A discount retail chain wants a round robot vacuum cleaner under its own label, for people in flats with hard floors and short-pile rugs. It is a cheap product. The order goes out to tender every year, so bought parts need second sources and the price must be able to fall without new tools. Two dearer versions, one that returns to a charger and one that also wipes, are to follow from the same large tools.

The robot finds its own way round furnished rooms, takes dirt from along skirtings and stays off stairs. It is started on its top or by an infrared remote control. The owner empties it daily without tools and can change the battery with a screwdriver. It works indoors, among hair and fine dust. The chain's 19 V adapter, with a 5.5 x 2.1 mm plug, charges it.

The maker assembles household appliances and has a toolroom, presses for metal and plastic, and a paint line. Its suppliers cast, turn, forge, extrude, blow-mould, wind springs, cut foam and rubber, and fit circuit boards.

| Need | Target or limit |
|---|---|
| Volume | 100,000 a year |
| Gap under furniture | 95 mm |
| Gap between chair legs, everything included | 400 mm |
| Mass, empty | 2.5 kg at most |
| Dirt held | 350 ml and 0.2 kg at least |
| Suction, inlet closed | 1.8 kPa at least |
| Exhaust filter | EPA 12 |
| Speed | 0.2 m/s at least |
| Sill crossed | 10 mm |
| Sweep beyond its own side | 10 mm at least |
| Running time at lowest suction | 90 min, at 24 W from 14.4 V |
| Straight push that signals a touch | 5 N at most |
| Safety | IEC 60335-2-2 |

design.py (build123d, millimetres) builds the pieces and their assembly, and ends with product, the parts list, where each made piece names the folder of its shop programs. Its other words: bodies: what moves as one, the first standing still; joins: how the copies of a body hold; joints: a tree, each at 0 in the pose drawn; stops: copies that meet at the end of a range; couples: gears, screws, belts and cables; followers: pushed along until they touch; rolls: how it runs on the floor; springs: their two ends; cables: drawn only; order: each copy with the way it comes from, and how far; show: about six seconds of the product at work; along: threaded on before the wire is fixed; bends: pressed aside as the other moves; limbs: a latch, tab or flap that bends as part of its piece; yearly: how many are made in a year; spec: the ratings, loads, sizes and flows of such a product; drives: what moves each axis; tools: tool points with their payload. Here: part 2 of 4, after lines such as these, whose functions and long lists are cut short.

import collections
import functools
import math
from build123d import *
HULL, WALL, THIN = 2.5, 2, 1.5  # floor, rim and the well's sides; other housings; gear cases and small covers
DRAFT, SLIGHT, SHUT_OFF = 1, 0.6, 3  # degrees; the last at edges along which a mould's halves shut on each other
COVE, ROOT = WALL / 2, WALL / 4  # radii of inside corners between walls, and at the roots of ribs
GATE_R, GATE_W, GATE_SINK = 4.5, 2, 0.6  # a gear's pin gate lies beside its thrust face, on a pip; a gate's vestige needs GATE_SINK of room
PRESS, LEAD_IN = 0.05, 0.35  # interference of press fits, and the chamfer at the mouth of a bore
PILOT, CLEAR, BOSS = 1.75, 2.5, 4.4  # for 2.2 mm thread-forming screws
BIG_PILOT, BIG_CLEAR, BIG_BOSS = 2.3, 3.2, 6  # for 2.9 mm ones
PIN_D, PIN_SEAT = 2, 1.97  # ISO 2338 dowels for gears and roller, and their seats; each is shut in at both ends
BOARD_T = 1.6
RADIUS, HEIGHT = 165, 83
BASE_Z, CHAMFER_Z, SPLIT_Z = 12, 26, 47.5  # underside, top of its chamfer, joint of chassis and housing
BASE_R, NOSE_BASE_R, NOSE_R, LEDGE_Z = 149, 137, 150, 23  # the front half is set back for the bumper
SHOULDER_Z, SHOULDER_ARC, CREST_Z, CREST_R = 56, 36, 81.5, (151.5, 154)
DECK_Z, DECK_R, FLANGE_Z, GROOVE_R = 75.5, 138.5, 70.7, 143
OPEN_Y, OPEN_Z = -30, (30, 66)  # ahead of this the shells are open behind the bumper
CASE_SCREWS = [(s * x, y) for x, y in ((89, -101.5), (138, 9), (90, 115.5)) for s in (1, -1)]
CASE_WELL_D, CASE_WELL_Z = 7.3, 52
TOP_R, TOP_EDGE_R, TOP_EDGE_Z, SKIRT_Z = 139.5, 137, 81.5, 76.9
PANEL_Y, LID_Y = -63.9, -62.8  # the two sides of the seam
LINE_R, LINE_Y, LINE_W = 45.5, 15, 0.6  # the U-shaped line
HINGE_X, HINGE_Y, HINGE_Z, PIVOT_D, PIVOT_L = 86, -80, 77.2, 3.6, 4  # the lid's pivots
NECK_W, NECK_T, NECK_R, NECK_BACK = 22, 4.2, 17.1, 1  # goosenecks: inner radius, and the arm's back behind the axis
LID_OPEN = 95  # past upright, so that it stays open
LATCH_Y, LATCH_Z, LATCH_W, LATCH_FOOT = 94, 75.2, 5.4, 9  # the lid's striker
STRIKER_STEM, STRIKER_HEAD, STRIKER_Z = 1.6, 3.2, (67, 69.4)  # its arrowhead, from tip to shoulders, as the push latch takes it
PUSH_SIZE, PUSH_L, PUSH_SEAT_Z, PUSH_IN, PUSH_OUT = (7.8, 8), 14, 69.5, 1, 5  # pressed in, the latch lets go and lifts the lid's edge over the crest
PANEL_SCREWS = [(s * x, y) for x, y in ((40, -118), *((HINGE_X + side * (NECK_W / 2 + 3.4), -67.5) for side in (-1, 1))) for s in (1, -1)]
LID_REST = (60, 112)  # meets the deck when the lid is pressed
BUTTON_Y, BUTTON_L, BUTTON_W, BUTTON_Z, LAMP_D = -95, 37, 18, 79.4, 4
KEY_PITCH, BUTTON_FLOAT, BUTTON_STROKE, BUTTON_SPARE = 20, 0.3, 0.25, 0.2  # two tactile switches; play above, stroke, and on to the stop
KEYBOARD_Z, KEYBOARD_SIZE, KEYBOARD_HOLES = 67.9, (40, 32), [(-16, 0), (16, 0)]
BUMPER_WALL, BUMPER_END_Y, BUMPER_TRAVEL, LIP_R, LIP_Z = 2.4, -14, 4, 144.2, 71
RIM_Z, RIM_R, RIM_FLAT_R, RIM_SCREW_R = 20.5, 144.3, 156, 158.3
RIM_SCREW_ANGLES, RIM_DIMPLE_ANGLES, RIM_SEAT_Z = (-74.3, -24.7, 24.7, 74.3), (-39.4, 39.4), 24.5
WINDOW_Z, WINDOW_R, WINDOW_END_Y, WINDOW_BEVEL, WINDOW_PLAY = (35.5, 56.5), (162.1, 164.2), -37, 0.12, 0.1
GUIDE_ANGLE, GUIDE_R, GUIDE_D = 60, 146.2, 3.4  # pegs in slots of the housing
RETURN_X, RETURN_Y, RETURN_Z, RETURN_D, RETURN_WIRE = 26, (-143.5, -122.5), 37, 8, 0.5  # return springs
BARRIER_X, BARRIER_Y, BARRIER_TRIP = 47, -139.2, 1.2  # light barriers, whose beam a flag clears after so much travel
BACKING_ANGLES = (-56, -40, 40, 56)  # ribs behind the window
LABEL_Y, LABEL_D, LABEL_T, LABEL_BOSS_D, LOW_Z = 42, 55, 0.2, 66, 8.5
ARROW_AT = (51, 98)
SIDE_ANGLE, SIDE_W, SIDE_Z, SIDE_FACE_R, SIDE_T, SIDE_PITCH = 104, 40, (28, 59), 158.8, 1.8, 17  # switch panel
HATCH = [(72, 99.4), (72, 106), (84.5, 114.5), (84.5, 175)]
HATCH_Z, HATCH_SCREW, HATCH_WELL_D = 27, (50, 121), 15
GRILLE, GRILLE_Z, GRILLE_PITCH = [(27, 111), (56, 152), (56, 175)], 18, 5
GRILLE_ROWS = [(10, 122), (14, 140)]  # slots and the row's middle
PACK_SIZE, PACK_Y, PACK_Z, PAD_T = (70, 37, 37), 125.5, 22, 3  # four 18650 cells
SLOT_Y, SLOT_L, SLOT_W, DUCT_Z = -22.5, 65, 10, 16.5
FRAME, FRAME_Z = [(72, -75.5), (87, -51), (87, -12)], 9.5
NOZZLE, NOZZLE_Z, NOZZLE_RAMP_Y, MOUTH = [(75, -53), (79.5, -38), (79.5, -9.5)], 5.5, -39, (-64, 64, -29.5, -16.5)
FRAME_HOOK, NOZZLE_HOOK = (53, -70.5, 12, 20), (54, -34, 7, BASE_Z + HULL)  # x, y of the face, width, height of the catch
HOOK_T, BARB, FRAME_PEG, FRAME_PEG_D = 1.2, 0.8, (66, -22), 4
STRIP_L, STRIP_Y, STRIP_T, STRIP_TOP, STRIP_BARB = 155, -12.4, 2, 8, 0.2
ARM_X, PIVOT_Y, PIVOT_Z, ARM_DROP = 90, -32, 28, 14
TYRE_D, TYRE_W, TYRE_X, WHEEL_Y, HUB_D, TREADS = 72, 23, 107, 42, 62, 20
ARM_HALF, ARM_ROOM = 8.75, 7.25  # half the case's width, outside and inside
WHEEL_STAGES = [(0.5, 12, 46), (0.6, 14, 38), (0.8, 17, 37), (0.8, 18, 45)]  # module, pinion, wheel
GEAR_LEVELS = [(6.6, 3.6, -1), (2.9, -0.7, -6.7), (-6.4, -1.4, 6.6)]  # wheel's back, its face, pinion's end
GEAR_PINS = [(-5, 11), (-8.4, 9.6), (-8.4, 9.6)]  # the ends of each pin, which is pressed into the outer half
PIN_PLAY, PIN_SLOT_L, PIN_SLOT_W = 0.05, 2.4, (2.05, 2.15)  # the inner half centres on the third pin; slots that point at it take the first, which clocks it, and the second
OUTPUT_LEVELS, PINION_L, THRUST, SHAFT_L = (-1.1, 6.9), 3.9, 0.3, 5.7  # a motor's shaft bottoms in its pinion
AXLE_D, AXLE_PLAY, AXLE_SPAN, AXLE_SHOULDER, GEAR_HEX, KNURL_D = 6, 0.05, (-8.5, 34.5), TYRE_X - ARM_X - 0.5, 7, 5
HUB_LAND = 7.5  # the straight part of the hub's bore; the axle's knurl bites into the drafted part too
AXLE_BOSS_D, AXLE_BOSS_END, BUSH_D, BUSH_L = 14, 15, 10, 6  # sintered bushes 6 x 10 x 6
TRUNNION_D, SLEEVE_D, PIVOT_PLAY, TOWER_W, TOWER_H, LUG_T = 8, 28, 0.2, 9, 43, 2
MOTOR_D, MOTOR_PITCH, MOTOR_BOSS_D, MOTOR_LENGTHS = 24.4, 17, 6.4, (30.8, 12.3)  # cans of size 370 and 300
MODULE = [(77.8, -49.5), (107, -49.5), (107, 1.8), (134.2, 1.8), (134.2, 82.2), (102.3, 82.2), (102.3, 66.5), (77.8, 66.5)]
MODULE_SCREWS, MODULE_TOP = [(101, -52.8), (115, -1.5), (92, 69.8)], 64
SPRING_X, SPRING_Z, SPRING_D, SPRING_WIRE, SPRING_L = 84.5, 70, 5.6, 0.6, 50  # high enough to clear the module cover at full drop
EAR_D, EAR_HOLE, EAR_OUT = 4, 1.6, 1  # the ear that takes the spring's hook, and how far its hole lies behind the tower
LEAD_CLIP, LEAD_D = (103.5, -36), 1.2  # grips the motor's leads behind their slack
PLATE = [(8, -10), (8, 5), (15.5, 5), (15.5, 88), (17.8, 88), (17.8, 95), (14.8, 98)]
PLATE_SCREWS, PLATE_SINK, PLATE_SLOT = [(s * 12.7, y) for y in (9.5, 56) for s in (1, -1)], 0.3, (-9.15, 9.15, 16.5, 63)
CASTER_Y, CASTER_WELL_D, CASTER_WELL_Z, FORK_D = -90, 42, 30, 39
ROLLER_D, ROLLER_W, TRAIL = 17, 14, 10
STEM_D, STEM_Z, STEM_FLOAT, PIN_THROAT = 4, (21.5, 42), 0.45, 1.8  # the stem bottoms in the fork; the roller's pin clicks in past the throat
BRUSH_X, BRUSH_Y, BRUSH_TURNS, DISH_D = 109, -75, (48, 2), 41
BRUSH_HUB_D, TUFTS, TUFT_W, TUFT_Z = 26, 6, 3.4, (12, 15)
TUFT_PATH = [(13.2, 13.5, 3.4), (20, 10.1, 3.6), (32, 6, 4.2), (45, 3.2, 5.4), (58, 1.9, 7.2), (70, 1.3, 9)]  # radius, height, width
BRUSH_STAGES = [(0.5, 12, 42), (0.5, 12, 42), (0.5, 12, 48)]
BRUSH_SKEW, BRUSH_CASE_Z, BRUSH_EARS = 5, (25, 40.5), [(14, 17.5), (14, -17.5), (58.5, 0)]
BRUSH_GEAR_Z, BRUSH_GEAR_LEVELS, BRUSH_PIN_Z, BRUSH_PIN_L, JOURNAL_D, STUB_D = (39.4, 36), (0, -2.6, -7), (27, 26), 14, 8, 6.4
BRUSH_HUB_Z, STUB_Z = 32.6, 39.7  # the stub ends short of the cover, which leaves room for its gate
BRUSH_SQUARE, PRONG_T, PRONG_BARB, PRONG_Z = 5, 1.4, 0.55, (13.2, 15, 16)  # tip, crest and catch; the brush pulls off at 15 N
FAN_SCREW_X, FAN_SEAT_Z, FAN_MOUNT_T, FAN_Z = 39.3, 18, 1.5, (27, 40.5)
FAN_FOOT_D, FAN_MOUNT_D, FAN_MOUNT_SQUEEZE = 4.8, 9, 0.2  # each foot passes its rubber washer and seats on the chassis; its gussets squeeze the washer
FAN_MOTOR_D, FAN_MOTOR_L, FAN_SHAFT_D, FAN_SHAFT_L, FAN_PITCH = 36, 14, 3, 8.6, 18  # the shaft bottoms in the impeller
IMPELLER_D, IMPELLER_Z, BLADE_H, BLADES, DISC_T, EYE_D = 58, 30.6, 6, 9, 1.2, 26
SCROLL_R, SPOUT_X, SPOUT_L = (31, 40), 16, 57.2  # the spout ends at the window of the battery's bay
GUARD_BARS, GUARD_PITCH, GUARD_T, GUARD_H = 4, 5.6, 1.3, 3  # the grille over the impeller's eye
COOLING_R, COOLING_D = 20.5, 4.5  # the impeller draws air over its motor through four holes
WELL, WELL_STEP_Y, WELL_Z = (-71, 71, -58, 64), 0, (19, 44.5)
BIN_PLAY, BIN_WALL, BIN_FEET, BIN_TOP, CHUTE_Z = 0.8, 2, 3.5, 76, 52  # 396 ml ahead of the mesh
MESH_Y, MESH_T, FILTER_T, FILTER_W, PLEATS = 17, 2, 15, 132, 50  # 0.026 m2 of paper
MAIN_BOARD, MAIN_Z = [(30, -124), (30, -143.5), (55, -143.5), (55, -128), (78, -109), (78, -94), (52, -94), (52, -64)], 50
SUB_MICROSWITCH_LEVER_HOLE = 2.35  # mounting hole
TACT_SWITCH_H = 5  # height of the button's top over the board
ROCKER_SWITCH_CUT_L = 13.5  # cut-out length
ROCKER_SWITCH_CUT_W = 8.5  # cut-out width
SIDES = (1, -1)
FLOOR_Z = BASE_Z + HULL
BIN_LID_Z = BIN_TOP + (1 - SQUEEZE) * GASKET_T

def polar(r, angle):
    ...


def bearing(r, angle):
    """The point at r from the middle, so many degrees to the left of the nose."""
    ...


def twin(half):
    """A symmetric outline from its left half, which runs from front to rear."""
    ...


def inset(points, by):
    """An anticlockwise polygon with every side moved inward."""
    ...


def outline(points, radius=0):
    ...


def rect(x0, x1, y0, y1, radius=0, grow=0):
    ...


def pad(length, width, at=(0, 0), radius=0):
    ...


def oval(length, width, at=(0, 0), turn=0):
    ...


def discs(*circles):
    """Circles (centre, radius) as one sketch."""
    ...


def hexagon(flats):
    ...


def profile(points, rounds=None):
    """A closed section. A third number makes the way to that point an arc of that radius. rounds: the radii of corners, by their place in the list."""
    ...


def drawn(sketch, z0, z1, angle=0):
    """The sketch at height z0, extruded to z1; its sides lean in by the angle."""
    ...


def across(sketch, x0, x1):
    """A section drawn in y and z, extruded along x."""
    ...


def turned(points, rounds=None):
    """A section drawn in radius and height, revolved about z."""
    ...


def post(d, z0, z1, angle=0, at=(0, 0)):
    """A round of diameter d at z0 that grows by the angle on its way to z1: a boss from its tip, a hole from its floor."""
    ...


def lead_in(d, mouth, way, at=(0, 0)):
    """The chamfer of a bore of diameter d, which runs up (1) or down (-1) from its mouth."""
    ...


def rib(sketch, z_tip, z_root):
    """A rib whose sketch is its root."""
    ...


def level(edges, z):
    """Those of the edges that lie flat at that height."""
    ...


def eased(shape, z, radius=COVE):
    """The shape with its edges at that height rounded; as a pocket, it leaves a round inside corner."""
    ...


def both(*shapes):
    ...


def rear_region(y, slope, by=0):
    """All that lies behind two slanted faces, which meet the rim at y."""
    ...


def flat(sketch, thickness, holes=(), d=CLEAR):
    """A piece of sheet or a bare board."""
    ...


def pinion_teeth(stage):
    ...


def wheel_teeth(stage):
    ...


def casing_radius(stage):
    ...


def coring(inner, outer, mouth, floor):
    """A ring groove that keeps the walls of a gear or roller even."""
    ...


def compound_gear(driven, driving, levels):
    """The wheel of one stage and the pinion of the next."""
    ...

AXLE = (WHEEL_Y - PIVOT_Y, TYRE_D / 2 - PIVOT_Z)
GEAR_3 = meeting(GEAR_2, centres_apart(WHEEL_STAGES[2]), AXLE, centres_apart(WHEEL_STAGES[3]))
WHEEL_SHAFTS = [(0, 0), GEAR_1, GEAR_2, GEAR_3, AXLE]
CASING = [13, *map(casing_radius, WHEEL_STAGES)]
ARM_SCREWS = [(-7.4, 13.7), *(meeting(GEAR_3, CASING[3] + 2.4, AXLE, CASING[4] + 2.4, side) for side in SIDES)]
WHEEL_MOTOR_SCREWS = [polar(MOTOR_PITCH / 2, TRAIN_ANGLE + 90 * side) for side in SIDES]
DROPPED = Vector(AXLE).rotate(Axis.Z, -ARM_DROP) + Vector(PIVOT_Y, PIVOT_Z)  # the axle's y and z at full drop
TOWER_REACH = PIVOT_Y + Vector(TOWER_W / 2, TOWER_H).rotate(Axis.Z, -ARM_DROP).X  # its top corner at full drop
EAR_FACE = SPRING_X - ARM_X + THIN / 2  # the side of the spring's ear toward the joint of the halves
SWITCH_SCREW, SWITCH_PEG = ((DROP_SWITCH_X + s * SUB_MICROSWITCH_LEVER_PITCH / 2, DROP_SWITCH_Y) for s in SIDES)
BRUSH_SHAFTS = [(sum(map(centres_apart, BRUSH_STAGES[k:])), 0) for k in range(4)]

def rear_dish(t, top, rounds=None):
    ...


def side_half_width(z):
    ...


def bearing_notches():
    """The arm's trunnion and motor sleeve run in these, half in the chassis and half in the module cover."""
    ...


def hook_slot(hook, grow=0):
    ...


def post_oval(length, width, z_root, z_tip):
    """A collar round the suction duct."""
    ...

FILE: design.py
def top_disc(t, low=SKIRT_Z):
    crown, edge = HEIGHT - TOP_EDGE_Z, TOP_EDGE_R - 0.4 * t
    return turned([(0, low), (TOP_R - t, low), (TOP_R - 0.3 - t, TOP_EDGE_Z - 2.2 - 0.4 * t), (edge, TOP_EDGE_Z - t), (0, HEIGHT - t, -(edge**2 / crown + crown) / 2)])


def top_shell(y0, y1):
    """The crowned top between two seams, with its U-shaped line."""
    length = 2 * (TOP_R + LINE_R)
    middle = (0, LINE_Y + LINE_R - length / 2)
    line = drawn(oval(length + LINE_W, 2 * LINE_R + LINE_W, middle, 90) - oval(length - LINE_W, 2 * LINE_R - LINE_W, middle, 90), TOP_EDGE_Z - 0.25, HEIGHT + 1)
    with BuildPart() as shell:
        add(top_disc(0))
        add(top_disc(WALL, SKIRT_Z - 1), mode=Mode.SUBTRACT)
        add(line - top_disc(0.2), mode=Mode.SUBTRACT)
        add(drawn(rect(-150, 150, y0, y1), SKIRT_Z, HEIGHT + 1, SLIGHT), mode=Mode.INTERSECT)
    return shell.part


def neck_section():
    """An arm down from the pivot, and a quarter ring up to the lid, through which the front panel's edge passes."""
    outer, front, top, lean = NECK_R + NECK_T, NECK_BACK - NECK_T, TOP_EDGE_Z - 0.3 - HINGE_Z, 0.2

    def on_ring(r, y):
        return y, -math.sqrt(r**2 - y**2)

    return Pos(HINGE_Y, HINGE_Z) * profile([(front, PIVOT_D / 2 + 0.1), on_ring(outer, front + 1.3 * lean), (outer, 0, -outer), (outer + 0.05, top), (NECK_R + 0.05, top), (NECK_R, 0),
                                            (*on_ring(NECK_R, NECK_BACK + lean), NECK_R), (NECK_BACK, PIVOT_D / 2 + 0.1)])


def neck_flanks():
    """The left gooseneck narrows downward from its pivots, and the mould's parting follows its flanks."""
    width = NECK_W + 2 * (HEIGHT - HINGE_Z) * math.tan(math.radians(SHUT_OFF))
    return drawn(pad(width, 80, (HINGE_X, HINGE_Y)), HEIGHT, 50, SHUT_OFF)


LATCH_SCREW = (0, LATCH_Y - LATCH_FOOT + 3.5)


def lid_sinks(y):
    """How far the lid goes down there when it is pressed to free the latch."""
    return PUSH_IN * (y - HINGE_Y) / (LATCH_Y - HINGE_Y)


@functools.cache
def make_lid():
    envelope = top_disc(WALL / 2, 50)
    neck = across(neck_section(), HINGE_X - NECK_W, HINGE_X + NECK_W) & neck_flanks()
    pivots = across(discs(((HINGE_Y, HINGE_Z), PIVOT_D / 2)), HINGE_X - NECK_W / 2 - PIVOT_L, HINGE_X + NECK_W / 2 + PIVOT_L) - neck_flanks()
    rear, over_bin = LATCH_SCREW[1], (WELL[2] + 8, MESH_Y)
    clear = DECK_Z + lid_sinks(rear) + 0.2
    with BuildPart() as lid:
        add(top_shell(LID_Y, 150))
        add(both(neck + pivots))
        # Ribs behind the goosenecks and over the bin, rests, and the striker's seat
        add([part & envelope for part in (
            *both(*(rib(rect(x - 0.65, x + 0.65, LID_Y + 2, rear), clear, HEIGHT) for x in range(HINGE_X - 10, HINGE_X + 11, 5)),
                  rib(rect(44.4, 45.6, *over_bin), BIN_LID_Z + BIN_WALL + lid_sinks(over_bin[1]) + 0.05, HEIGHT), post(3, DECK_Z + lid_sinks(LID_REST[1]), HEIGHT, DRAFT, LID_REST),
                  rib(pad(1.3, LATCH_FOOT - 2, (LATCH_W / 2 + 0.7, rear + 1.5)), LATCH_Z - THIN, HEIGHT)),
            rib(pad(2 * HINGE_X + 23, 1.3, (0, rear)), clear + 0.2, HEIGHT),
            rib(pad(LATCH_W + 1, 1.3, (0, LATCH_Y)), LATCH_Z, HEIGHT), post(BOSS, LATCH_Z, HEIGHT, DRAFT, LATCH_SCREW))])
        add(post(PILOT, LATCH_Z, LATCH_Z + 5.6, at=LATCH_SCREW), mode=Mode.SUBTRACT)
    return lid.part


def latch_hole(d, z0, z1):
    return Rot(-90, 0, 0) * post(d, z0, z1, at=(LATCH_SCREW[1] - LATCH_Y, 0))


def make_lid_latch():
    """The striker: an arrowhead on a foot. Its x runs rearward and its y up."""
    (tip, shoulder), stem, head, sole = STRIKER_Z, STRIKER_STEM / 2, STRIKER_HEAD / 2, LATCH_Z - THIN
    arrow = twin([(0.5, tip), (head, shoulder - 0.5), (head, shoulder), (stem, shoulder), (stem, sole)])
    with BuildPart() as latch:
        extrude(outline(arrow) + rect(-LATCH_FOOT, stem, sole, LATCH_Z), LATCH_W / 2, both=True)
        add(latch_hole(CLEAR, sole, LATCH_Z), mode=Mode.SUBTRACT)
    return latch.part


def make_front_panel():
    envelope = top_disc(WALL / 2, 50)
    edge, past, collar = PANEL_Y - 0.2, math.radians(LID_OPEN - 90), BUTTON_Z + BUTTON_FLOAT
    stop_z = HINGE_Z + (NECK_BACK + 0.19) / math.cos(past) + (edge - HINGE_Y) * math.tan(past)
    with BuildPart() as panel:
        add(top_shell(-150, PANEL_Y))
        # Bosses, the button's collar, ribs over the lid's pivots and the lid's stops, each beside a screw
        add([part & envelope for part in (
            *(post(BOSS + 0.4, DECK_Z, HEIGHT, DRAFT, at) for at in PANEL_SCREWS),
            drawn(oval(BUTTON_L + 4, BUTTON_W + 4, (0, BUTTON_Y), 90), HEIGHT, collar),
            *both(*(rib(pad(1.6, 6, (HINGE_X + s * (NECK_W + PIVOT_L) / 2, HINGE_Y)), HINGE_Z + PIVOT_D / 2 + 0.15, HEIGHT) for s in SIDES),
                  *(drawn(rect(*sorted((x, x + math.copysign(5.8, HINGE_X - x))), edge - 8, edge), HEIGHT, stop_z) for x, _ in PANEL_SCREWS[2::2])))])
        add(drawn(oval(BUTTON_L + 0.9, BUTTON_W + 0.9, (0, BUTTON_Y), 90), collar - 1, HEIGHT + 1), mode=Mode.SUBTRACT)
        add([post(PILOT, DECK_Z, DECK_Z + 5.1, at=at) for at in PANEL_SCREWS], mode=Mode.SUBTRACT)
    return panel.part


def make_button():
    flange, key_top = BUTTON_Z - 1.2, KEYBOARD_Z + BOARD_T + TACT_SWITCH_H
    with BuildPart() as button:
        add(drawn(oval(BUTTON_L, BUTTON_W, turn=90), flange, HEIGHT + 1, DRAFT) & Pos(0, -BUTTON_Y, 0.2) * top_disc(0))
        add(drawn(oval(BUTTON_L + 3.4, BUTTON_W + 3.4, turn=90), flange, BUTTON_Z))
        add(drawn(oval(BUTTON_L - 3, BUTTON_W - 3, turn=90), flange, BUTTON_Z + 1, DRAFT), mode=Mode.SUBTRACT)
        with Locations((0, KEY_PITCH / 2), (0, -KEY_PITCH / 2)):
            add(post(2.6, key_top, BUTTON_Z + 1.2, DRAFT))
        with GridLocations(BUTTON_W, 14, 2, 2):  # legs that meet the deck before the switches are crushed
            add(post(2, DECK_Z + BUTTON_STROKE + BUTTON_SPARE, flange + 0.5, DRAFT))
        add(post(LAMP_D + 2.6, flange, BUTTON_Z + 1.2, DRAFT))
        add(post(LAMP_D, flange, HEIGHT + 1), mode=Mode.SUBTRACT)
    return button.part


def make_light_guide():
    top, collar = HEIGHT - 0.5, BUTTON_Z - 1.2
    with BuildPart() as guide:
        revolve(Plane.XZ * profile([(0, top), (LAMP_D / 2 - 0.03, top), (LAMP_D / 2 - 0.03, collar), (2.8, collar), (2.8, collar - 1.2), (1.7, collar - 1.2), (1.5, 72), (0, 72)]), Axis.Z)
    return guide.part


# ---- Bumper

def bumper_form(t, low=CHAMFER_Z):
    """The shell's section, closed toward the floor."""
    return turned([(LIP_R + 0.8 * t, low), (RADIUS - t, low), (RADIUS - 0.33 - t, SHOULDER_Z), (CREST_R[1] - 0.4 * t, CREST_Z - t, t - SHOULDER_ARC),
                   (CREST_R[0] + 0.35 * t, CREST_Z - t), (LIP_R + 1.4 + 0.8 * t, DECK_Z + 0.8 - 0.5 * t), (LIP_R + 0.8 * t, LIP_Z)])


def bumper_ends():
    return drawn(rear_region(BUMPER_END_Y, 0.6), CHAMFER_Z, HEIGHT + 5, 6)


def window_gate_room(outer):
    """A nick in the opening's sill for the vestige of the window's gate."""
    return drawn(rect(-2.5, 2.5, -outer, -WINDOW_R[0]), WINDOW_Z[0] + 1, WINDOW_Z[0] - GATE_SINK)


def window_band(outer, play=0):
    """The window and its bevelled opening, out to that radius."""
    (low, high), (inner, face) = WINDOW_Z, WINDOW_R
    rise = lambda r: WINDOW_BEVEL * (r - face) + play
    band = turned([(inner, low - rise(inner)), (outer, low - rise(outer)), (outer, high + rise(outer)), (inner, high + rise(inner))])
    return band & across(outline([(-200, low - 12), (WINDOW_END_Y + play - 12, low - 12), (WINDOW_END_Y + play, low + 1), (WINDOW_END_Y + play, high - 1),
                                  (WINDOW_END_Y + play - 12, high + 12), (-200, high + 12)], 3), -200, 200)

@functools.cache
def make_bumper_shell():
    envelope = bumper_form(BUMPER_WALL / 2, CHAMFER_Z - 1)
    lean = (HEIGHT - RETURN_Z) * math.tan(math.radians(SLIGHT))
    with BuildPart() as shell:
        add(bumper_form(0))
        add([bumper_form(BUMPER_WALL, CHAMFER_Z - 1), post(2 * (LIP_R + 4), CHAMFER_Z - 1, LIP_Z)], mode=Mode.SUBTRACT)
        # Posts for the rim's screws, ribs on the springs and behind the window, guide pegs and flags
        add([(post(BOSS - 0.4, CHAMFER_Z, HEIGHT, 0.5, bearing(RIM_SCREW_R, angle)) + Location(bearing(RIM_SCREW_R + 3, angle), angle) * rib(pad(2.2, 5), CHAMFER_Z, HEIGHT)) & envelope
             for angle in RIM_SCREW_ANGLES])
        foot, face = OPEN_Z[0] + 0.6, RETURN_Y[0]
        pusher = rib(rect(RETURN_X - 1.2, RETURN_X + 1.2, -RADIUS, face + lean), foot, HEIGHT) & envelope
        add(both(pusher - across(outline([(face - 2.25, foot - 1), (face + 1, foot - 1), (face + 1, foot + 3.3)]), 0, 2 * RETURN_X)))  # its ramp takes the spring off the cage
        fillet(shell.edges(Select.NEW), ROOT)
        add([Location(bearing(RADIUS - 3, angle), angle) * rib(pad(2.3, 7), CHAMFER_Z + 2, HEIGHT) & envelope for angle in BACKING_ANGLES])
        guide = post(GUIDE_D - 0.2, FLANGE_Z - 4.5, HEIGHT, SLIGHT, bearing(GUIDE_R, GUIDE_ANGLE))
        flag = rib(rect(BARRIER_X - 0.85, BARRIER_X + 0.85, BARRIER_Y - BARRIER_TRIP, BARRIER_Y + 1.7, grow=0.25), MAIN_Z + BOARD_T + 5, HEIGHT)
        add(both(guide & bumper_form(0.3), flag & bumper_form(0.3)))
        add([bumper_ends(), window_band(RADIUS + 1, WINDOW_PLAY), window_gate_room(RADIUS + 1)], mode=Mode.SUBTRACT)
        add([post(PILOT, CHAMFER_Z, CHAMFER_Z + 9, at=bearing(RIM_SCREW_R, angle)) for angle in RIM_SCREW_ANGLES], mode=Mode.SUBTRACT)
    return shell.part


def make_window_band():
    with BuildPart() as window:
        add(window_band(WINDOW_R[1]))
    return window.part


def rim_wells(t):
    return [post(4.9 + 2 * t, RIM_SEAT_Z + t, RIM_Z - 1, DRAFT, bearing(RIM_SCREW_R, angle)) for angle in RIM_SCREW_ANGLES + RIM_DIMPLE_ANGLES]


def make_bumper_rim():
    outside = [(RIM_R, RIM_Z), (RIM_FLAT_R, RIM_Z), (RADIUS - 0.2, CHAMFER_Z - 1.4), (RADIUS, CHAMFER_Z)]
    with BuildPart() as rim:
        revolve(Plane.XZ * profile([*outside, (RADIUS - BUMPER_WALL, CHAMFER_Z), (RIM_FLAT_R - 0.5, RIM_Z + WALL), (RIM_R, RIM_Z + WALL)]), Axis.Z)
        add([post(7.4, CHAMFER_Z, RIM_Z + 0.5, DRAFT, bearing(RIM_SCREW_R, angle)) - turned([(RIM_FLAT_R - 2, RIM_Z), (RADIUS, RIM_Z), (RADIUS, CHAMFER_Z - 0.5)])
             for angle in RIM_SCREW_ANGLES + RIM_DIMPLE_ANGLES])
        add(rim_wells(0), mode=Mode.SUBTRACT)
        add([post(CLEAR, RIM_Z, CHAMFER_Z + 1, at=bearing(RIM_SCREW_R, angle)) for angle in RIM_SCREW_ANGLES], mode=Mode.SUBTRACT)
        add(both(post(DISH_D, RIM_Z - 1, CHAMFER_Z, at=(BRUSH_X, BRUSH_Y))), mode=Mode.SUBTRACT)
        add(drawn(rear_region(BUMPER_END_Y, 0.8), RIM_Z - 1, CHAMFER_Z + 1), mode=Mode.SUBTRACT)
    return rim.part


# ---- Covers of the underside

def hatch_dish(t):
    return rear_dish(t, HATCH_Z + t) & drawn(outline(inset(twin(HATCH), 0.2 + t)), HATCH_Z + t, 0, SLIGHT)


def hatch_pockets(t):
    return [drawn(outline(inset(twin(GRILLE), -t), 5), BASE_Z - 1, GRILLE_Z + t, 12), drawn(rect(-24, 24, 154, 175, grow=t), BASE_Z - 1, GRILLE_Z + 6 + t, 5),
            *both(post(HATCH_WELL_D - 3 + 2 * t, HATCH_Z - WALL + t, BASE_Z - 1, 6, HATCH_SCREW))]


def make_battery_cover():
    envelope = hatch_dish(WALL / 2)
    with BuildPart() as hollow:
        add(hatch_dish(HULL))
        fillet([edge for edge in hollow.edges() if not level([edge], HATCH_Z + HULL)], COVE)
    with BuildPart() as cover:
        add(hatch_dish(0))
        add(hollow.part, mode=Mode.SUBTRACT)
        for pocket in hatch_pockets(WALL):
            add(pocket & envelope)
            fillet([edge for edge in cover.edges(Select.NEW) if edge.length > 20], ROOT)
        add(both(rib(pad(1.6, 30, (2 * GRILLE_PITCH, PACK_Y + 7)), PACK_Z, GRILLE_Z + 1), rib(pad(1.6, 22, (6 * GRILLE_PITCH, PACK_Y + 11)), PACK_Z, GRILLE_Z + 1)))  # under the pack
        add(hatch_pockets(0), mode=Mode.SUBTRACT)
        for count, y in GRILLE_ROWS:
            with Locations((0, y)), GridLocations(GRILLE_PITCH, 0, count, 1):
                add(drawn(oval(13.5, 1.8, turn=90), GRILLE_Z - 1, GRILLE_Z + WALL + 0.5), mode=Mode.SUBTRACT)
        add(both(post(BIG_CLEAR, HATCH_Z - 3, HATCH_Z + 1, at=HATCH_SCREW),
                 *(drawn(oval(19, 1.2, (ARROW_AT[0], y)), BASE_Z - 1, BASE_Z + 0.4) for y in (104, 107.3))), mode=Mode.SUBTRACT)  # thumb grips
    return cover.part


def snap_hook(hook, root):
    """An arm with a barb that faces forward."""
    x, y, width, catch = hook
    section = outline([(y + 0.1, root), (y + HOOK_T + 0.2, root), (y + HOOK_T, catch + 2.2), (y + 0.1, catch + 2.2), (y - BARB, catch + 0.5), (y - BARB, catch), (y - 0.02, catch)])
    return across(section, x - width, x + width) & drawn(pad(width, 10, (x, y)), root, catch + 3, SHUT_OFF)


def barb_steel(hook, root):
    """The finger of the mould under a barb; it tapers with the hook's flanks."""
    x, y, width, catch = hook
    return drawn(rect(x - width / 2, x + width / 2, y - 2.5, y + 1), root, catch + 0.25, SHUT_OFF) + hook_window(hook, 0, root)


def hook_window(hook, z0, z1):
    """The steel that forms a barb's underside leaves through this."""
    x, y, width, _ = hook
    return drawn(rect(x - width / 2 - 1.5, x + width / 2 + 1.5, y - 3, y + 0.1), z0, z1)


def frame_dish(t):
    with BuildPart() as dish:
        add(drawn(outline(inset(twin(FRAME), t), 3), BASE_Z + t, FRAME_Z + t, 12))
        add(post(CASTER_WELL_D + 7.5 + 2 * t, BASE_Z + 2, FRAME_Z - 1, 5, (0, CASTER_Y)), mode=Mode.SUBTRACT)
    return dish.part


def make_nozzle_frame():
    with BuildPart() as frame:
        add(frame_dish(0))
        add(frame_dish(THIN), mode=Mode.SUBTRACT)
        add(both(hook_window(FRAME_HOOK, FRAME_Z - 1, BASE_Z + 1), drawn(hook_slot(NOZZLE_HOOK, 1), FRAME_Z - 1, BASE_Z + 1)), mode=Mode.SUBTRACT)
        add(drawn(oval(SLOT_L + 3.7, SLOT_W + 3.7, (0, SLOT_Y)), FRAME_Z - 1, BASE_Z + 1), mode=Mode.SUBTRACT)
        add(both(snap_hook(FRAME_HOOK, FRAME_Z + 1), post(FRAME_PEG_D - 0.1, FLOOR_Z + 0.5, FRAME_Z + 1, 0.5, FRAME_PEG)))
    return frame.part


def nozzle_dish(t):
    front = NOZZLE[0][1]
    ramp = across(outline([(front - 1, FRAME_Z - 1.6 + t), (NOZZLE_RAMP_Y, NOZZLE_Z + t), (0, NOZZLE_Z + t), (0, BASE_Z), (front - 1, BASE_Z)]), -90, 90)
    return drawn(outline(inset(twin(NOZZLE), t), 2), FRAME_Z + t, NOZZLE_Z - 1, 3) & ramp


def nozzle_pockets(t):
    """The mouth round the slot and the strip's groove."""
    mouth = drawn(rect(*MOUTH, 2, t), NOZZLE_Z - 1, NOZZLE_Z + THIN + t, 5)
    if not t:
        mouth -= post_oval(SLOT_L + 2.4, SLOT_W + 2.4, NOZZLE_Z + 3, NOZZLE_Z + 0.3)  # the slot's lip
    return [mouth, drawn(pad(STRIP_L - 0.2 + 2 * t, STRIP_T - 0.1 + 2 * t, (0, STRIP_Y)), NOZZLE_Z - 1, STRIP_TOP + t)]


def make_nozzle():
    with BuildPart() as nozzle:
        add(nozzle_dish(0))
        add(nozzle_dish(THIN), mode=Mode.SUBTRACT)
        add([pocket & nozzle_dish(THIN / 2) for pocket in nozzle_pockets(THIN)])
        add(post_oval(SLOT_L + 3.4, SLOT_W + 3.4, NOZZLE_Z + 2, DUCT_Z))  # the duct
        add(nozzle_pockets(0), mode=Mode.SUBTRACT)
        add(drawn(oval(SLOT_L, SLOT_W, (0, SLOT_Y)), DUCT_Z, NOZZLE_Z - 1, SLIGHT), mode=Mode.SUBTRACT)
        add(both(hook_window(NOZZLE_HOOK, NOZZLE_Z - 1, FRAME_Z)), mode=Mode.SUBTRACT)
        add(both(snap_hook(NOZZLE_HOOK, NOZZLE_Z + 1)))
    return nozzle.part


STRIP_FOOT = [(STRIP_T / 2, STRIP_TOP - 1.7), (STRIP_T / 2 + STRIP_BARB, STRIP_TOP - 1.7), (STRIP_T / 2, STRIP_TOP)]  # barbed, to be pressed into its groove
STRIP_SECTION = [*((-y, z) for y, z in STRIP_FOOT[::-1]), (-STRIP_T / 2, NOZZLE_Z - 0.9), (8.4, 0.6), (8.9, 1.6), (STRIP_T / 2, NOZZLE_Z - 0.3), *STRIP_FOOT]


def make_strip():
    with BuildPart() as strip:
        extrude(Plane.YZ * outline(STRIP_SECTION), STRIP_L / 2, both=True)
    return strip.part


def plate_form(t):
    """What hangs below an arm plate: the collar round the gear case, and the cradles that stop the axle."""
    x0, x1, y0, y1 = PLATE_SLOT
    collar = across(outline([(y0 - 6 + t, BASE_Z + t), (y0 - 1.5 + t, BASE_Z - 2 + t), (y1 + THIN - t, BASE_Z - 2 + t), (y1 + THIN - t, BASE_Z + t)]), x0 - THIN + t, x1 + THIN - t)
    cradle = across(discs(((DROPPED.X, DROPPED.Y + 0.3), AXLE_BOSS_D / 2 + 0.3 + THIN - t)), -PLATE[2][0] - t, PLATE[2][0] + t) & drawn(pad(60, 200), 0, BASE_Z + 0.5 + t)
    return [collar, cradle]


def make_arm_plate():
    x0, x1, y0, y1 = PLATE_SLOT
    top = BASE_Z + THIN
    with BuildPart() as plate:
        add(drawn(outline(twin(PLATE), 0.8), BASE_Z, top))
        add(plate_form(0))
        add([plate_form(THIN)[1], drawn(rect(*PLATE_SLOT), top + 1, BASE_Z - 3, SLIGHT),
             across(outline([(y0 - 5, top), (y0 + 0.5, BASE_Z - 0.4), (y0 + 0.5, top)]), x0 + 0.1, x1 - 0.1)], mode=Mode.SUBTRACT)
        add([post(CLEAR, BASE_Z - 1, top + 1, at=at) for at in PLATE_SCREWS], mode=Mode.SUBTRACT)
        add([post(4.6, BASE_Z + PLATE_SINK, BASE_Z - 3, DRAFT, at) for at in PLATE_SCREWS], mode=Mode.SUBTRACT)
    return plate.part


def make_label():
    return flat(discs(((0, 0), LABEL_D / 2)), LABEL_T)


def make_switch_panel():
    height = SIDE_Z[1] - SIDE_Z[0]
    face = twin([(side_half_width(z), z - sum(SIDE_Z) / 2) for z in (SIDE_Z[0], SPLIT_Z, SIDE_Z[1])])
    with BuildPart() as panel:
        add(drawn(pad(SIDE_W + 6, height), -SIDE_T, 0))
        rim = drawn(outline(face, 1), 0, 8, DRAFT) - eased(drawn(outline(inset(face, 1.3), 1), 8, 0, 2), 0, ROOT)
        add(rim & Location((0, 0, -SIDE_FACE_R), (90, 0, 0)) * post(2 * RADIUS - 1.4, -height, height))
        add([drawn(pad(ROCKER_SWITCH_CUT_W, ROCKER_SWITCH_CUT_L + 0.2, (-SIDE_PITCH / 2, 0)), -3, 1), post(8.2, -3, 1, at=(SIDE_PITCH / 2, 0))], mode=Mode.SUBTRACT)  # switch and socket
    return panel.part


# ---- Wheel module

def arm_shell(way, t=0):
    """One half of the case, from the joint toward the wheel (1) or toward the bin (-1)."""
    with BuildPart() as half:
        for centre, radius in zip(WHEEL_SHAFTS, CASING):
            add(post(2 * (radius - t), 0, ARM_HALF - t, -DRAFT, centre))
        add(drawn(rect(-TOWER_W / 2, TOWER_W / 2, 0, TOWER_H, grow=-t), 0, ARM_HALF - t, DRAFT))
        if t:
            fillet(level(half.edges(), ARM_HALF - t), t / 2)
    return half.part if way > 0 else half.part.mirror(Plane.XY)


def arm_lugs(z):
    """The screw lugs, each tied back into the case."""
    roots = [(0, 4), *2 * [((GEAR_3[0] + AXLE[0]) / 2 - 2, (GEAR_3[1] + AXLE[1]) / 2)]]
    return [drawn(oval(math.dist(at, root) + 5, 5, ((at[0] + root[0]) / 2, (at[1] + root[1]) / 2), math.degrees(math.atan2(at[1] - root[1], at[0] - root[0]))), 0, z, DRAFT)
            for at, root in zip(ARM_SCREWS, roots)]


def press_seat(d, floor, mouth, at):
    """Straight where it grips a bush or pin; one over 4 deep is drafted from there to the chamfered mouth."""
    way = math.copysign(1, floor - mouth)
    land = floor - way * 2.8
    return post(d, floor, land, at=at) + post(d, land, mouth, DRAFT if abs(floor - mouth) > 4 else 0, at) + lead_in(d + PRESS, mouth, way, at)


def pin_slot(width, floor, mouth, at):
    """A seat in the inner half that leaves its pin room along the line to the third one, with a chamfered mouth."""
    heading = math.degrees(math.atan2(GEAR_3[1] - at[1], GEAR_3[0] - at[0]))
    return drawn(oval(PIN_SLOT_L, width, at, heading), mouth, floor) + drawn(oval(PIN_SLOT_L + 2 * LEAD_IN, width + 2 * LEAD_IN, at, heading), mouth, mouth - 2 * LEAD_IN, 30)


def spring_ear(grow=0):
    """The outline of the ear on the tower's back."""
    return oval(EAR_D + 2 * (EAR_OUT + grow), EAR_D + 2 * grow, (TOWER_W / 2, SPRING_Z - PIVOT_Z))


@functools.cache
def make_left_outer_case():
    thrust = MODULE[1][0] - WALL - ARM_X - 0.4
    faces = [max(levels) + THRUST + 0.15 for levels in GEAR_LEVELS]
    with BuildPart() as case:
        add([arm_shell(1), *arm_lugs(ARM_HALF - 0.3)])
        add(turned([(0, 0), (CASING[0] + 0.1, 0), (SLEEVE_D / 2 + 1, ARM_ROOM), (SLEEVE_D / 2 + 0.85, thrust), (SLEEVE_D / 2, thrust), (SLEEVE_D / 2, thrust + 3), (0, thrust + 3)]))
        add(post(AXLE_BOSS_D, AXLE_BOSS_END, ARM_HALF - 1, SLIGHT, AXLE))
        add([post(BOSS, end + 1.1, ARM_HALF - 1, DRAFT, at) for at, (_, end) in zip(WHEEL_SHAFTS[1:], GEAR_PINS)])
        add(arm_shell(1, THIN), mode=Mode.SUBTRACT)
        add([post(BOSS, face, ARM_ROOM + 0.5, DRAFT, at) for at, face in zip(WHEEL_SHAFTS[1:], faces)])
        add([eased(post(MOTOR_D + 0.2, ARM_HALF, thrust + 4, SLIGHT), ARM_HALF, THIN / 2), post(MOTOR_BOSS_D + 0.1, 0, ARM_HALF + 1),
             *(post(3.2, 0, ARM_HALF + 1, at=at) + post(5.7, ARM_ROOM, 0, at=at) for at in WHEEL_MOTOR_SCREWS),  # with room for their heads
             press_seat(BUSH_D - PRESS, ARM_ROOM + BUSH_L, ARM_ROOM, AXLE), post(AXLE_D + 1, 0, AXLE_BOSS_END + 1, at=AXLE),
             *(press_seat(PIN_SEAT, end, face, at) for at, face, (_, end) in zip(WHEEL_SHAFTS[1:], faces, GEAR_PINS)),
             *(post(PILOT - 0.05, 5.1, 0, SLIGHT, at) for at in ARM_SCREWS)], mode=Mode.SUBTRACT)
    return case.part


@functools.cache
def make_left_inner_case():
    thrust, seat = MODULE[0][0] + WALL - ARM_X + 0.4, OUTPUT_LEVELS[0] - 0.2
    faces = [min(levels) - THRUST - 0.15 for levels in GEAR_LEVELS]
    with BuildPart() as case:
        add([arm_shell(-1), *arm_lugs(-LUG_T), drawn(spring_ear(), EAR_FACE, EAR_FACE - THIN, DRAFT)])
        add([post(TRUNNION_D + 4, thrust, 1 - ARM_HALF), post(TRUNNION_D, thrust - 3, thrust), post(AXLE_BOSS_D, -AXLE_BOSS_END, 1 - ARM_HALF, SLIGHT, AXLE)])
        add([post(BOSS, end - 1.1, 1 - ARM_HALF, at=at) for at, (end, _) in zip(WHEEL_SHAFTS[2:], GEAR_PINS[1:])])
        add(arm_shell(-1, THIN), mode=Mode.SUBTRACT)
        add([post(BOSS, face, -ARM_ROOM - 0.5, DRAFT, at) for at, face in zip(WHEEL_SHAFTS[1:], faces)])
        add(post(AXLE_BOSS_D - 0.6, seat, -ARM_ROOM - 0.5, DRAFT, AXLE))
        add([post(TRUNNION_D - 3.4, thrust - 1.5, 0, DRAFT), press_seat(BUSH_D - PRESS, seat - BUSH_L, seat, AXLE), post(AXLE_D + 1.4, THIN - AXLE_BOSS_END, 0, DRAFT, AXLE),
             *(pin_slot(width, end - 0.15, face, at) for width, at, face, (end, _) in zip(PIN_SLOT_W, WHEEL_SHAFTS[1:], faces, GEAR_PINS)),
             post(PIN_D + PIN_PLAY, 0, GEAR_PINS[2][0] - 0.15, at=GEAR_3), lead_in(PIN_D + PIN_PLAY, faces[2], -1, GEAR_3),
             *(post(CLEAR, 0, -3, at=at) for at in ARM_SCREWS),
             post(EAR_HOLE, EAR_FACE, EAR_FACE - THIN, at=(TOWER_W / 2 + EAR_OUT, SPRING_Z - PIVOT_Z))], mode=Mode.SUBTRACT)
    return case.part


def make_right_outer_case():
    return mirror(make_left_outer_case(), Plane.XZ)


def make_right_inner_case():
    return mirror(make_left_inner_case(), Plane.XZ)


def make_motor_pinion():
    with BuildPart() as pinion:
        extrude(pinion_teeth(WHEEL_STAGES[0]), PINION_L)
        add(post(BOSS - 0.4, -1.2, 0, DRAFT))  # the shaft's stop
        add([post(PIN_D - PRESS, 0, PINION_L), lead_in(PIN_D - PRESS, PINION_L, -1)], mode=Mode.SUBTRACT)
    return pinion.part


def make_first_gear():
    return compound_gear(*WHEEL_STAGES[0:2], GEAR_LEVELS[0])


def make_second_gear():
    return compound_gear(*WHEEL_STAGES[1:3], GEAR_LEVELS[1])


def make_third_gear():
    return compound_gear(*WHEEL_STAGES[2:4], GEAR_LEVELS[2])


def make_axle_gear():
    low, high = OUTPUT_LEVELS
    middle, rim = (low + high) / 2, WHEEL_STAGES[3][0] * (WHEEL_STAGES[3][2] / 2 - 4)
    with BuildPart() as gear:
        add(drawn(wheel_teeth(WHEEL_STAGES[3]), low + THRUST, high - THRUST))
        add(post(GEAR_HEX + 4.4, low, high))
        add([coring(6, rim, low, middle - 1.2), coring(6, rim, high, middle + 1.2)], mode=Mode.SUBTRACT)
        add(post(GATE_W, high - THRUST, middle, DRAFT, (2 * GATE_R, 0)))  # the gate's pip
        add([drawn(hexagon(GEAR_HEX - PRESS), low, high), drawn(hexagon(GEAR_HEX - PRESS + 2 * LEAD_IN), high, high - 2 * LEAD_IN, 30)], mode=Mode.SUBTRACT)
    return gear.part


def make_axle():
    with BuildPart() as axle:
        add(post(AXLE_D - AXLE_PLAY, AXLE_SPAN[0], AXLE_SHOULDER))
        add([drawn(hexagon(GEAR_HEX), *OUTPUT_LEVELS), post(KNURL_D, AXLE_SHOULDER, AXLE_SPAN[1])])
        chamfer(axle.faces().sort_by(Axis.Z)[0].edges(), 0.4)
    return axle.part


def hub_rim():
    """What the tyre is moulded over: a flange at the inner side, and the drum with its keys."""
    r = HUB_D / 2
    with BuildPart() as rim:
        revolve(Plane.XZ * profile([(0, 0), (r + 1.2, 0), (r + 1.2, 1.2), (r, 1.2), (r - 0.4, TYRE_W), (0, TYRE_W)]), Axis.Z)
        with PolarLocations(0, TREADS // 2):
            add(rib(rect(r - 1, r + 0.9, -1, 1), TYRE_W - 2, 1))
    return rim.part


def make_wheel_hub():
    with BuildPart() as hub:
        add(hub_rim())
        add(post(HUB_D - 2 * WALL, 0, TYRE_W - WALL, -SLIGHT), mode=Mode.SUBTRACT)
        add(post(KNURL_D + 4.6, -0.5, TYRE_W - 1, SLIGHT))
        with PolarLocations(0, 6):
            add(rib(rect(4, HUB_D / 2 - 1, -0.8, 0.8), 5, TYRE_W - 1))
        bore, land = KNURL_D - 2 * PRESS, AXLE_SPAN[1] - AXLE_SHOULDER - HUB_LAND
        add([post(bore, land, land + HUB_LAND), post(bore, land, -1, SLIGHT), post(KNURL_D - 1.2, TYRE_W - WALL, land, DRAFT), lead_in(KNURL_D + 0.1, -0.5, 1)], mode=Mode.SUBTRACT)
        add(coring(7, HUB_D / 2 - 4, TYRE_W, TYRE_W - 0.5), mode=Mode.SUBTRACT)
    return hub.part


def make_tyre():
    r, shoulder = TYRE_D / 2, 2.5
    pocket = drawn(rect(r - 2, r + 2, -2.9, 2.9), -1, TYRE_W / 2 - 1.5, DRAFT)
    with BuildPart() as tyre:
        revolve(Plane.XZ * profile([(r - 6, 0), (r - shoulder - 0.4, 0), (r - 0.4, shoulder, -shoulder), (r - 0.4, TYRE_W - shoulder, -100), (r - shoulder - 0.4, TYRE_W, -shoulder), (r - 6, TYRE_W)]), Axis.Z)
        add(hub_rim(), mode=Mode.SUBTRACT)
        with PolarLocations(0, TREADS, 180 / TREADS / 2):
            add(pocket, mode=Mode.SUBTRACT)
        with PolarLocations(0, TREADS, -180 / TREADS / 2):
            add(pocket.mirror(Plane.XY.offset(TYRE_W / 2)), mode=Mode.SUBTRACT)
    return tyre.part


def module_hood(t):
    front, rear, top = MODULE[0][1], MODULE[4][1], MODULE_TOP - t
    wheel = [(MODULE[5][0], MODULE[2][1]), *MODULE[3:6]]
    arch = across(discs(((WHEEL_Y, TYRE_D / 2 - 3), TYRE_D / 2 + 6.2 - t)), 60, 150)
    roof = across(outline([(front - 1, 0), (rear, 0), (rear, 40), (WHEEL_Y, 40), (WHEEL_Y + 20, top), (front + 9 + 0.4 * t, top), (front - 1, top - 12 - t)]), 60, 150)
    with BuildPart() as hood:
        add(drawn(outline(inset(MODULE, t)), PIVOT_Z, top, SLIGHT) & (roof + arch))
        add(drawn(outline(inset(wheel, t)), PIVOT_Z, DECK_Z - WALL - 0.2 + t, SLIGHT) & arch)
        fillet([edge for edge in hood.edges() if not level([edge], PIVOT_Z)], COVE)
    return hood.part


def module_notches():
    """The slot whose end is the arm's upper stop, and the corner where a screw's well is the wall."""
    half, well_y = AXLE_BOSS_D / 2 + 0.9, CASE_SCREWS[2][1]
    return [drawn(rect(MODULE[0][0] - 0.5, MODULE[0][0] + 3, WHEEL_Y - half, WHEEL_Y + half), TYRE_D / 2 + AXLE_BOSS_D / 2 + 0.06, PIVOT_Z - 1, -SHUT_OFF),
            drawn(rect(MODULE[3][0] - WALL - 0.5, MODULE[3][0] + 1, MODULE[3][1] - 1, well_y + 4.5), CASE_WELL_Z + WALL + 0.5, PIVOT_Z - 1, -SHUT_OFF)]


@functools.cache
def make_left_module_cover():
    anchor = PIVOT_Y + TOWER_W / 2 + SPRING_L
    with BuildPart() as cover:
        add(module_hood(0))
        add([drawn(oval(10, 6.4, (x, y + 1.8 * (1 if y < WHEEL_Y else -1)), 90), PIVOT_Z, PIVOT_Z + WALL) for x, y in MODULE_SCREWS])
        add(module_hood(WALL), mode=Mode.SUBTRACT)
        add([post(SUB_MICROSWITCH_LEVER_HOLE - 0.1, MODULE_TOP, MODULE_TOP + 3, at=SWITCH_PEG), post(BOSS, MODULE_TOP - 7, MODULE_TOP - 1, DRAFT, SWITCH_SCREW)])
        add([rib(pad(1.6, 5, (LEAD_CLIP[0] + s * (LEAD_D / 2 + 0.8), LEAD_CLIP[1])), MODULE_TOP + 4, MODULE_TOP - 0.5) for s in SIDES])
        add(rib(rect(SPRING_X - 3, SPRING_X + 3, anchor - 0.1, anchor + 3.4), SPRING_Z + 3, MODULE_TOP - 1))
        add([rib(pad(1.4, 9, (SPRING_X + s * 2.2, anchor + 7)), SPRING_Z - SPRING_WIRE / 2, MODULE_TOP - 1) for s in SIDES])
        add([rib(pad(1.6, 5, (SPRING_X, anchor + 1.6)), SPRING_Z - 0.3, SPRING_Z + 4), post(PILOT, MODULE_TOP - 7, MODULE_TOP, at=SWITCH_SCREW)], mode=Mode.SUBTRACT)  # the first takes the spring's hook
        add([*bearing_notches(), *module_notches()], mode=Mode.SUBTRACT)
        add([drawn(rect(ARM_X + PLATE_SLOT[0], ARM_X + PLATE_SLOT[1], PIVOT_Y - 6, TOWER_REACH), MODULE_TOP - 4, MODULE_TOP + 1),  # the tower's slot
             drawn(rect(MODULE[5][0] + WALL + 0.3, MODULE[3][0] - WALL - 0.3, WHEEL_Y - 13, WHEEL_Y + 13), MODULE_TOP + 4, HEIGHT),  # the deck closes the crown
             *(post(CLEAR, PIVOT_Z, PIVOT_Z + WALL, at=at) for at in MODULE_SCREWS)], mode=Mode.SUBTRACT)
    return cover.part


def make_right_module_cover():
    return mirror(make_left_module_cover(), Plane.YZ)


def coil(outer, wire, length):
    with BuildPart() as spring:
        add(post(outer, 0, length))
        Hole(outer / 2 - wire)
    return spring.part


def make_arm_spring():
    return coil(SPRING_D, SPRING_WIRE, SPRING_L)


def make_bumper_spring():
    return coil(RETURN_D, RETURN_WIRE, RETURN_Y[1] - RETURN_Y[0])


# ---- Caster

def fork_body(t):
    """A hood that leans toward the roller."""
    low, high = ROLLER_D / 2 - 3 + t, 20
    with BuildPart() as body:
        loft([Pos(0, 0, low) * discs(((0, 2.7 - TRAIL + 0.4 * t), 11.7 - 0.7 * t)), Pos(0, 0, high) * discs(((0, 0), FORK_D / 2 - 1.2 * t))], ruled=True)
        add(post(FORK_D - 2.4 * t, high, high + 2 + t, DRAFT))
        add(eased(drawn(rect(-ROLLER_W / 2 - 0.6, ROLLER_W / 2 + 0.6, -30, 2.8, 1.5, t), 0, ROLLER_D + 1.3 + t, DRAFT), ROLLER_D + 1.3 + t, THIN / 2 + t), mode=Mode.SUBTRACT)
    return body.part


def make_caster_fork():
    half, middle = PIN_THROAT / 2, ROLLER_D / 2
    notch = Pos(-TRAIL, middle) * outline(twin([(half + LEAD_IN, -3), (half, -1.2), (half, 0)]))  # its mouth leads the pin in
    with BuildPart() as fork:
        add(fork_body(0))
        add(fork_body(THIN), mode=Mode.SUBTRACT)
        add(both(drawn(rect(ROLLER_W / 2 + 1, 13.5, -TRAIL - 2.6, -TRAIL + 2.6), 6, ROLLER_D / 2 + 2.6) & fork_body(THIN / 2)))
        add(post(STEM_D + 3.8, CASTER_WELL_Z - 0.05, ROLLER_D + 2, DRAFT))
        add([post(STEM_D - PRESS, STEM_Z[0], CASTER_WELL_Z), lead_in(STEM_D - PRESS, CASTER_WELL_Z - 0.05, -1),
             across(notch + discs(((-TRAIL, middle), (PIN_D - PRESS) / 2)), -10.2, 10.2)], mode=Mode.SUBTRACT)
    return fork.part


def make_caster_roller():
    r, half = ROLLER_D / 2, ROLLER_W / 2
    with BuildPart() as roller:
        revolve(Plane.XZ * profile([(0, -half), (r - 1.6, -half), (r - 1.6, half, -16.1), (0, half)]), Axis.Z)
        add([coring(2.6, r - 3, s * half, s) for s in SIDES], mode=Mode.SUBTRACT)
        Hole(PIN_D / 2 + 0.1)
    return roller.part


STEM_HEAD = STEM_Z[1] + STEM_FLOAT
STEM_SECTION = [(0, STEM_Z[0]), (STEM_D / 2 - 0.4, STEM_Z[0]), (STEM_D / 2, STEM_Z[0] + 0.6), (STEM_D / 2, STEM_HEAD), (3.5, STEM_HEAD), (3.5, STEM_HEAD + 1.1), (3.1, STEM_HEAD + 1.5), (0, STEM_HEAD + 1.5)]


def make_caster_stem():
    with BuildPart() as stem:
        revolve(Plane.XZ * profile(STEM_SECTION), Axis.Z)
    return stem.part

# ---- Side brushes

def brush_section(t=0):
    motor = BRUSH_SHAFTS[0][0]
    radius = casing_radius(BRUSH_STAGES[0]) - t
    return [oval(motor + 2 * radius, 2 * radius, (motor / 2, 0)), discs(((0, 0), casing_radius(BRUSH_STAGES[2]) - t))]


def brush_tub(t):
    low, high = BRUSH_CASE_Z
    with BuildPart() as shape:
        add([drawn(section, high, low + t, DRAFT) for section in brush_section(t)])
    return shape.part


def brush_ears(z0, z1):
    return [drawn(oval(11, 6.4, (x - 2.3 * (y == 0), y - 2.3 * (y > 0) + 2.3 * (y < 0)), 90 * (y != 0)), z0, z1) for x, y in BRUSH_EARS]


def make_brush_case():
    low, high = BRUSH_CASE_Z
    seats = [z + BRUSH_GEAR_LEVELS[2] - THRUST - 0.1 for z in BRUSH_GEAR_Z]
    with BuildPart() as case:
        add([brush_tub(0), *brush_ears(high - THIN, high), post(JOURNAL_D + 4, LEDGE_Z, low + 1)])
        add(brush_tub(THIN), mode=Mode.SUBTRACT)
        add([post(JOURNAL_D + 3.4, seats[1], low + 1, DRAFT), *(post(BOSS, seat, low + 1, DRAFT, at) for seat, at in zip(seats, BRUSH_SHAFTS[1:]))])
        add([post(JOURNAL_D + 0.2, LEDGE_Z, high), lead_in(JOURNAL_D + 0.2, seats[1], -1),
             *(post(PIN_SEAT, z, high, at=at) + lead_in(PIN_SEAT, seat, -1, at) for z, seat, at in zip(BRUSH_PIN_Z, seats, BRUSH_SHAFTS[1:])),
             *(post(CLEAR, high - 2, high, at=at) for at in BRUSH_EARS)], mode=Mode.SUBTRACT)
    return case.part


def make_brush_case_cover():
    low, motor, foot = BRUSH_CASE_Z[1], BRUSH_SHAFTS[0][0], BRUSH_HUB_Z + 0.2
    bearing_boss = post(STUB_D + 3.2, foot, low + 1, DRAFT) - rib(rect(0, 10, -10, 10), low - 3.5, foot)  # its far half takes the shaft's thrust
    with BuildPart() as cover:
        add([*(drawn(section, low, low + THIN) for section in brush_section()), *brush_ears(low, low + THIN)])
        add([bearing_boss, *(post(BOSS - 0.4, z + THRUST + 0.15, low + 1, DRAFT, at) for z, at in zip(BRUSH_GEAR_Z, BRUSH_SHAFTS[1:]))])
        add([post(STUB_D + 0.2, foot, low), post(STUB_D + 0.9, low - 3.5, foot, DRAFT), post(MOTOR_BOSS_D + 0.1, low, low + 2, at=(motor, 0)), *(post(2.2, low, low + 2, at=(motor, s * MOTOR_PITCH / 2)) for s in SIDES),
             *(post(PIN_D + 0.05, low - 6, z + BRUSH_PIN_L + 0.1, at=at) for z, at in zip(BRUSH_PIN_Z, BRUSH_SHAFTS[1:])), *(post(CLEAR, low, low + 2, at=at) for at in BRUSH_EARS)], mode=Mode.SUBTRACT)
        add([lead_in(STUB_D + 0.2, low - 3.5, 1), *(lead_in(PIN_D + 0.05, z + THRUST + 0.15, 1, at) for z, at in zip(BRUSH_GEAR_Z, BRUSH_SHAFTS[1:]))], mode=Mode.SUBTRACT)
    return cover.part


def make_brush_gear():
    return compound_gear(*BRUSH_STAGES[0:2], BRUSH_GEAR_LEVELS)


def make_brush_shaft():
    """Its square end is split into two prongs, on which the brush clicks."""
    low, top, shoulder = BRUSH_GEAR_Z[1] + BRUSH_GEAR_LEVELS[2], STUB_Z, LEDGE_Z - 0.4
    (tip, crest, catch), half = PRONG_Z, BRUSH_SQUARE / 2
    prong = outline([(half - PRONG_T, shoulder), (half - PRONG_T + 0.1, tip), (half - 0.3, tip), (half + PRONG_BARB, crest), (half, catch + 0.1), (half, shoulder)])
    with BuildPart() as shaft:
        add(drawn(wheel_teeth(BRUSH_STAGES[2]), low, BRUSH_HUB_Z))
        add([post(JOURNAL_D + 3, low - THRUST, low), post(JOURNAL_D, shoulder, low), post(STUB_D, top, low, 0.5)])
        add(both(Plane.XZ * drawn(prong, -half, half) & drawn(pad(20, BRUSH_SQUARE), shoulder, tip, SLIGHT)))
        add([coring(5, 10, BRUSH_HUB_Z, low + WALL), post(3.2, LEDGE_Z + 1.5, top, 0.5)], mode=Mode.SUBTRACT)
    return shaft.part


def make_brush_hub():
    low = TUFT_Z[1]
    with BuildPart() as hub:
        add([post(BRUSH_HUB_D - 0.2, low, low + THIN), post(BRUSH_SQUARE + 5, LEDGE_Z - 0.4, low + 1, DRAFT), post(11.8, low - THIN, low)])
        add([drawn(pad(BRUSH_SQUARE + 0.15, BRUSH_SQUARE + 0.15), low - 2, LEDGE_Z), post(8.4, PRONG_Z[2], low - 2, DRAFT)], mode=Mode.SUBTRACT)
    return hub.part


def make_brush_cap():
    r, (floor, top) = BRUSH_HUB_D / 2, TUFT_Z
    with BuildPart() as cap:
        revolve(Plane.XZ * profile([(0, floor - 2.9), (5.6, floor - 1.7, -14), (7.2, floor - 1.7), (7.6, floor - 2.5), (9.6, floor - 2.5), (10, floor - 1.7), (r - 0.4, floor - 1.5), (r, floor),
                                    (r - 0.1, top), (r - 2.4, top), (r - 2.5, floor), (7.4, floor), (7.3, top), (6, top), (5.9, floor), (0, floor)]), Axis.Z)
        with PolarLocations(0, TUFTS):
            add(drawn(rect(8, r + 1, -TUFT_W / 2 - 0.05, TUFT_W / 2 + 0.05), floor, top), mode=Mode.SUBTRACT)
    return cap.part


def make_tuft():
    """A bundle of nylon bristles, fused at the root and splayed at the tip."""
    thick, reach = TUFT_Z[1] - TUFT_Z[0], TUFT_PATH[-1][0]
    with BuildPart() as tuft:
        loft([Plane.YZ.offset(r) * pad(width, thick - 0.4 * (r > 40), (0, z)) for r, z, width in TUFT_PATH])
        add(drawn(rect(7.5, TUFT_PATH[0][0], -TUFT_W / 2, TUFT_W / 2), *TUFT_Z))
        for k in (-1.5, -0.5, 0.5, 1.5):
            add(drawn(outline([(26 + 4 * abs(k), 0.7 * k), (reach + 1, 1.85 * k - 0.3), (reach + 1, 1.85 * k + 0.3)]), -1, 15), mode=Mode.SUBTRACT)
    return tuft.part


# ---- Fan

def scroll_section(grow, spout=SPOUT_L):
    """A spiral from the tongue round to the spout."""
    small, large = (r + grow for r in SCROLL_R)
    tongue = math.degrees(math.acos((SPOUT_X - grow) / small))
    spiral = [polar(small + (large - small) * k / 8, tongue + (360 - tongue) * k / 8) for k in range(9)]
    with BuildSketch() as section:
        with BuildLine():
            for k in range(0, 8, 2):
                ThreePointArc(*spiral[k:k + 3])
            Polyline(spiral[-1], (large, spout), (spiral[0][0], spout), spiral[0])
        make_face()
        fillet(section.vertices().sort_by_distance((*spiral[0], 0))[0], max(0.5, 1.2 - grow))
    return section.sketch


def make_fan_scroll():
    low, top = FAN_Z
    foot, squeezed = (FAN_SCREW_X, 0), FAN_SEAT_Z + (1 - FAN_MOUNT_SQUEEZE) * FAN_MOUNT_T
    gussets = [Location(foot, turn) * rib(pad(FAN_MOUNT_D - 1, 1.3), squeezed, low) for turn in (45, 135)]
    with BuildPart() as scroll:
        add(drawn(scroll_section(1.7), low, top, SLIGHT))
        add(both(drawn(oval(16, FAN_MOUNT_D, (FAN_SCREW_X - 3.5, 0)), low, low + THIN), post(FAN_FOOT_D, FAN_SEAT_Z, low + 1, DRAFT, foot), *gussets))
        add(eased(drawn(scroll_section(0, SPOUT_L + 2), top, low + THIN, SLIGHT), low + THIN, THIN / 2), mode=Mode.SUBTRACT)
        add([post(8.1, low, low + 2), *(post(2.2, low, low + 2, at=(0, s * FAN_PITCH / 2)) for s in SIDES),
             *(post(COOLING_D, low, low + 2, at=polar(COOLING_R, angle)) for angle in range(45, 360, 90)), *both(post(PILOT - 0.1, low + 0.3, FAN_SEAT_Z, SLIGHT, foot))], mode=Mode.SUBTRACT)
    return scroll.part


def make_fan_cover():
    low, eye = FAN_Z[1], EYE_D / 2
    with BuildPart() as cover:
        add(drawn(scroll_section(1.7), low, low + THIN))
        add(drawn(scroll_section(-0.15, SPOUT_L - 0.2) - scroll_section(-1.25, SPOUT_L + 2), low, low - 1))  # a tongue that centres it for welding
        add(turned([(eye + 1.9, low), (eye + 3.2, low), (eye + 3.1, low - 1), (eye + 1.9, low - 1)]))  # a collar round the shroud's lip
        Hole(eye + 0.4)
        # The grille keeps fingers and litter from the impeller when the bin is out
        bars = [pad(GUARD_T, 2 * EYE_D, (GUARD_PITCH * (k - (GUARD_BARS - 1) / 2), 0)) for k in range(GUARD_BARS)] + [pad(2 * EYE_D, GUARD_T)]
        room = post(EYE_D + 2, low, low + THIN) + post(EYE_D + 0.6, low + THIN, low + GUARD_H, -10)
        add([drawn(bar, low, low + GUARD_H, DRAFT) & room for bar in bars])
    return cover.part
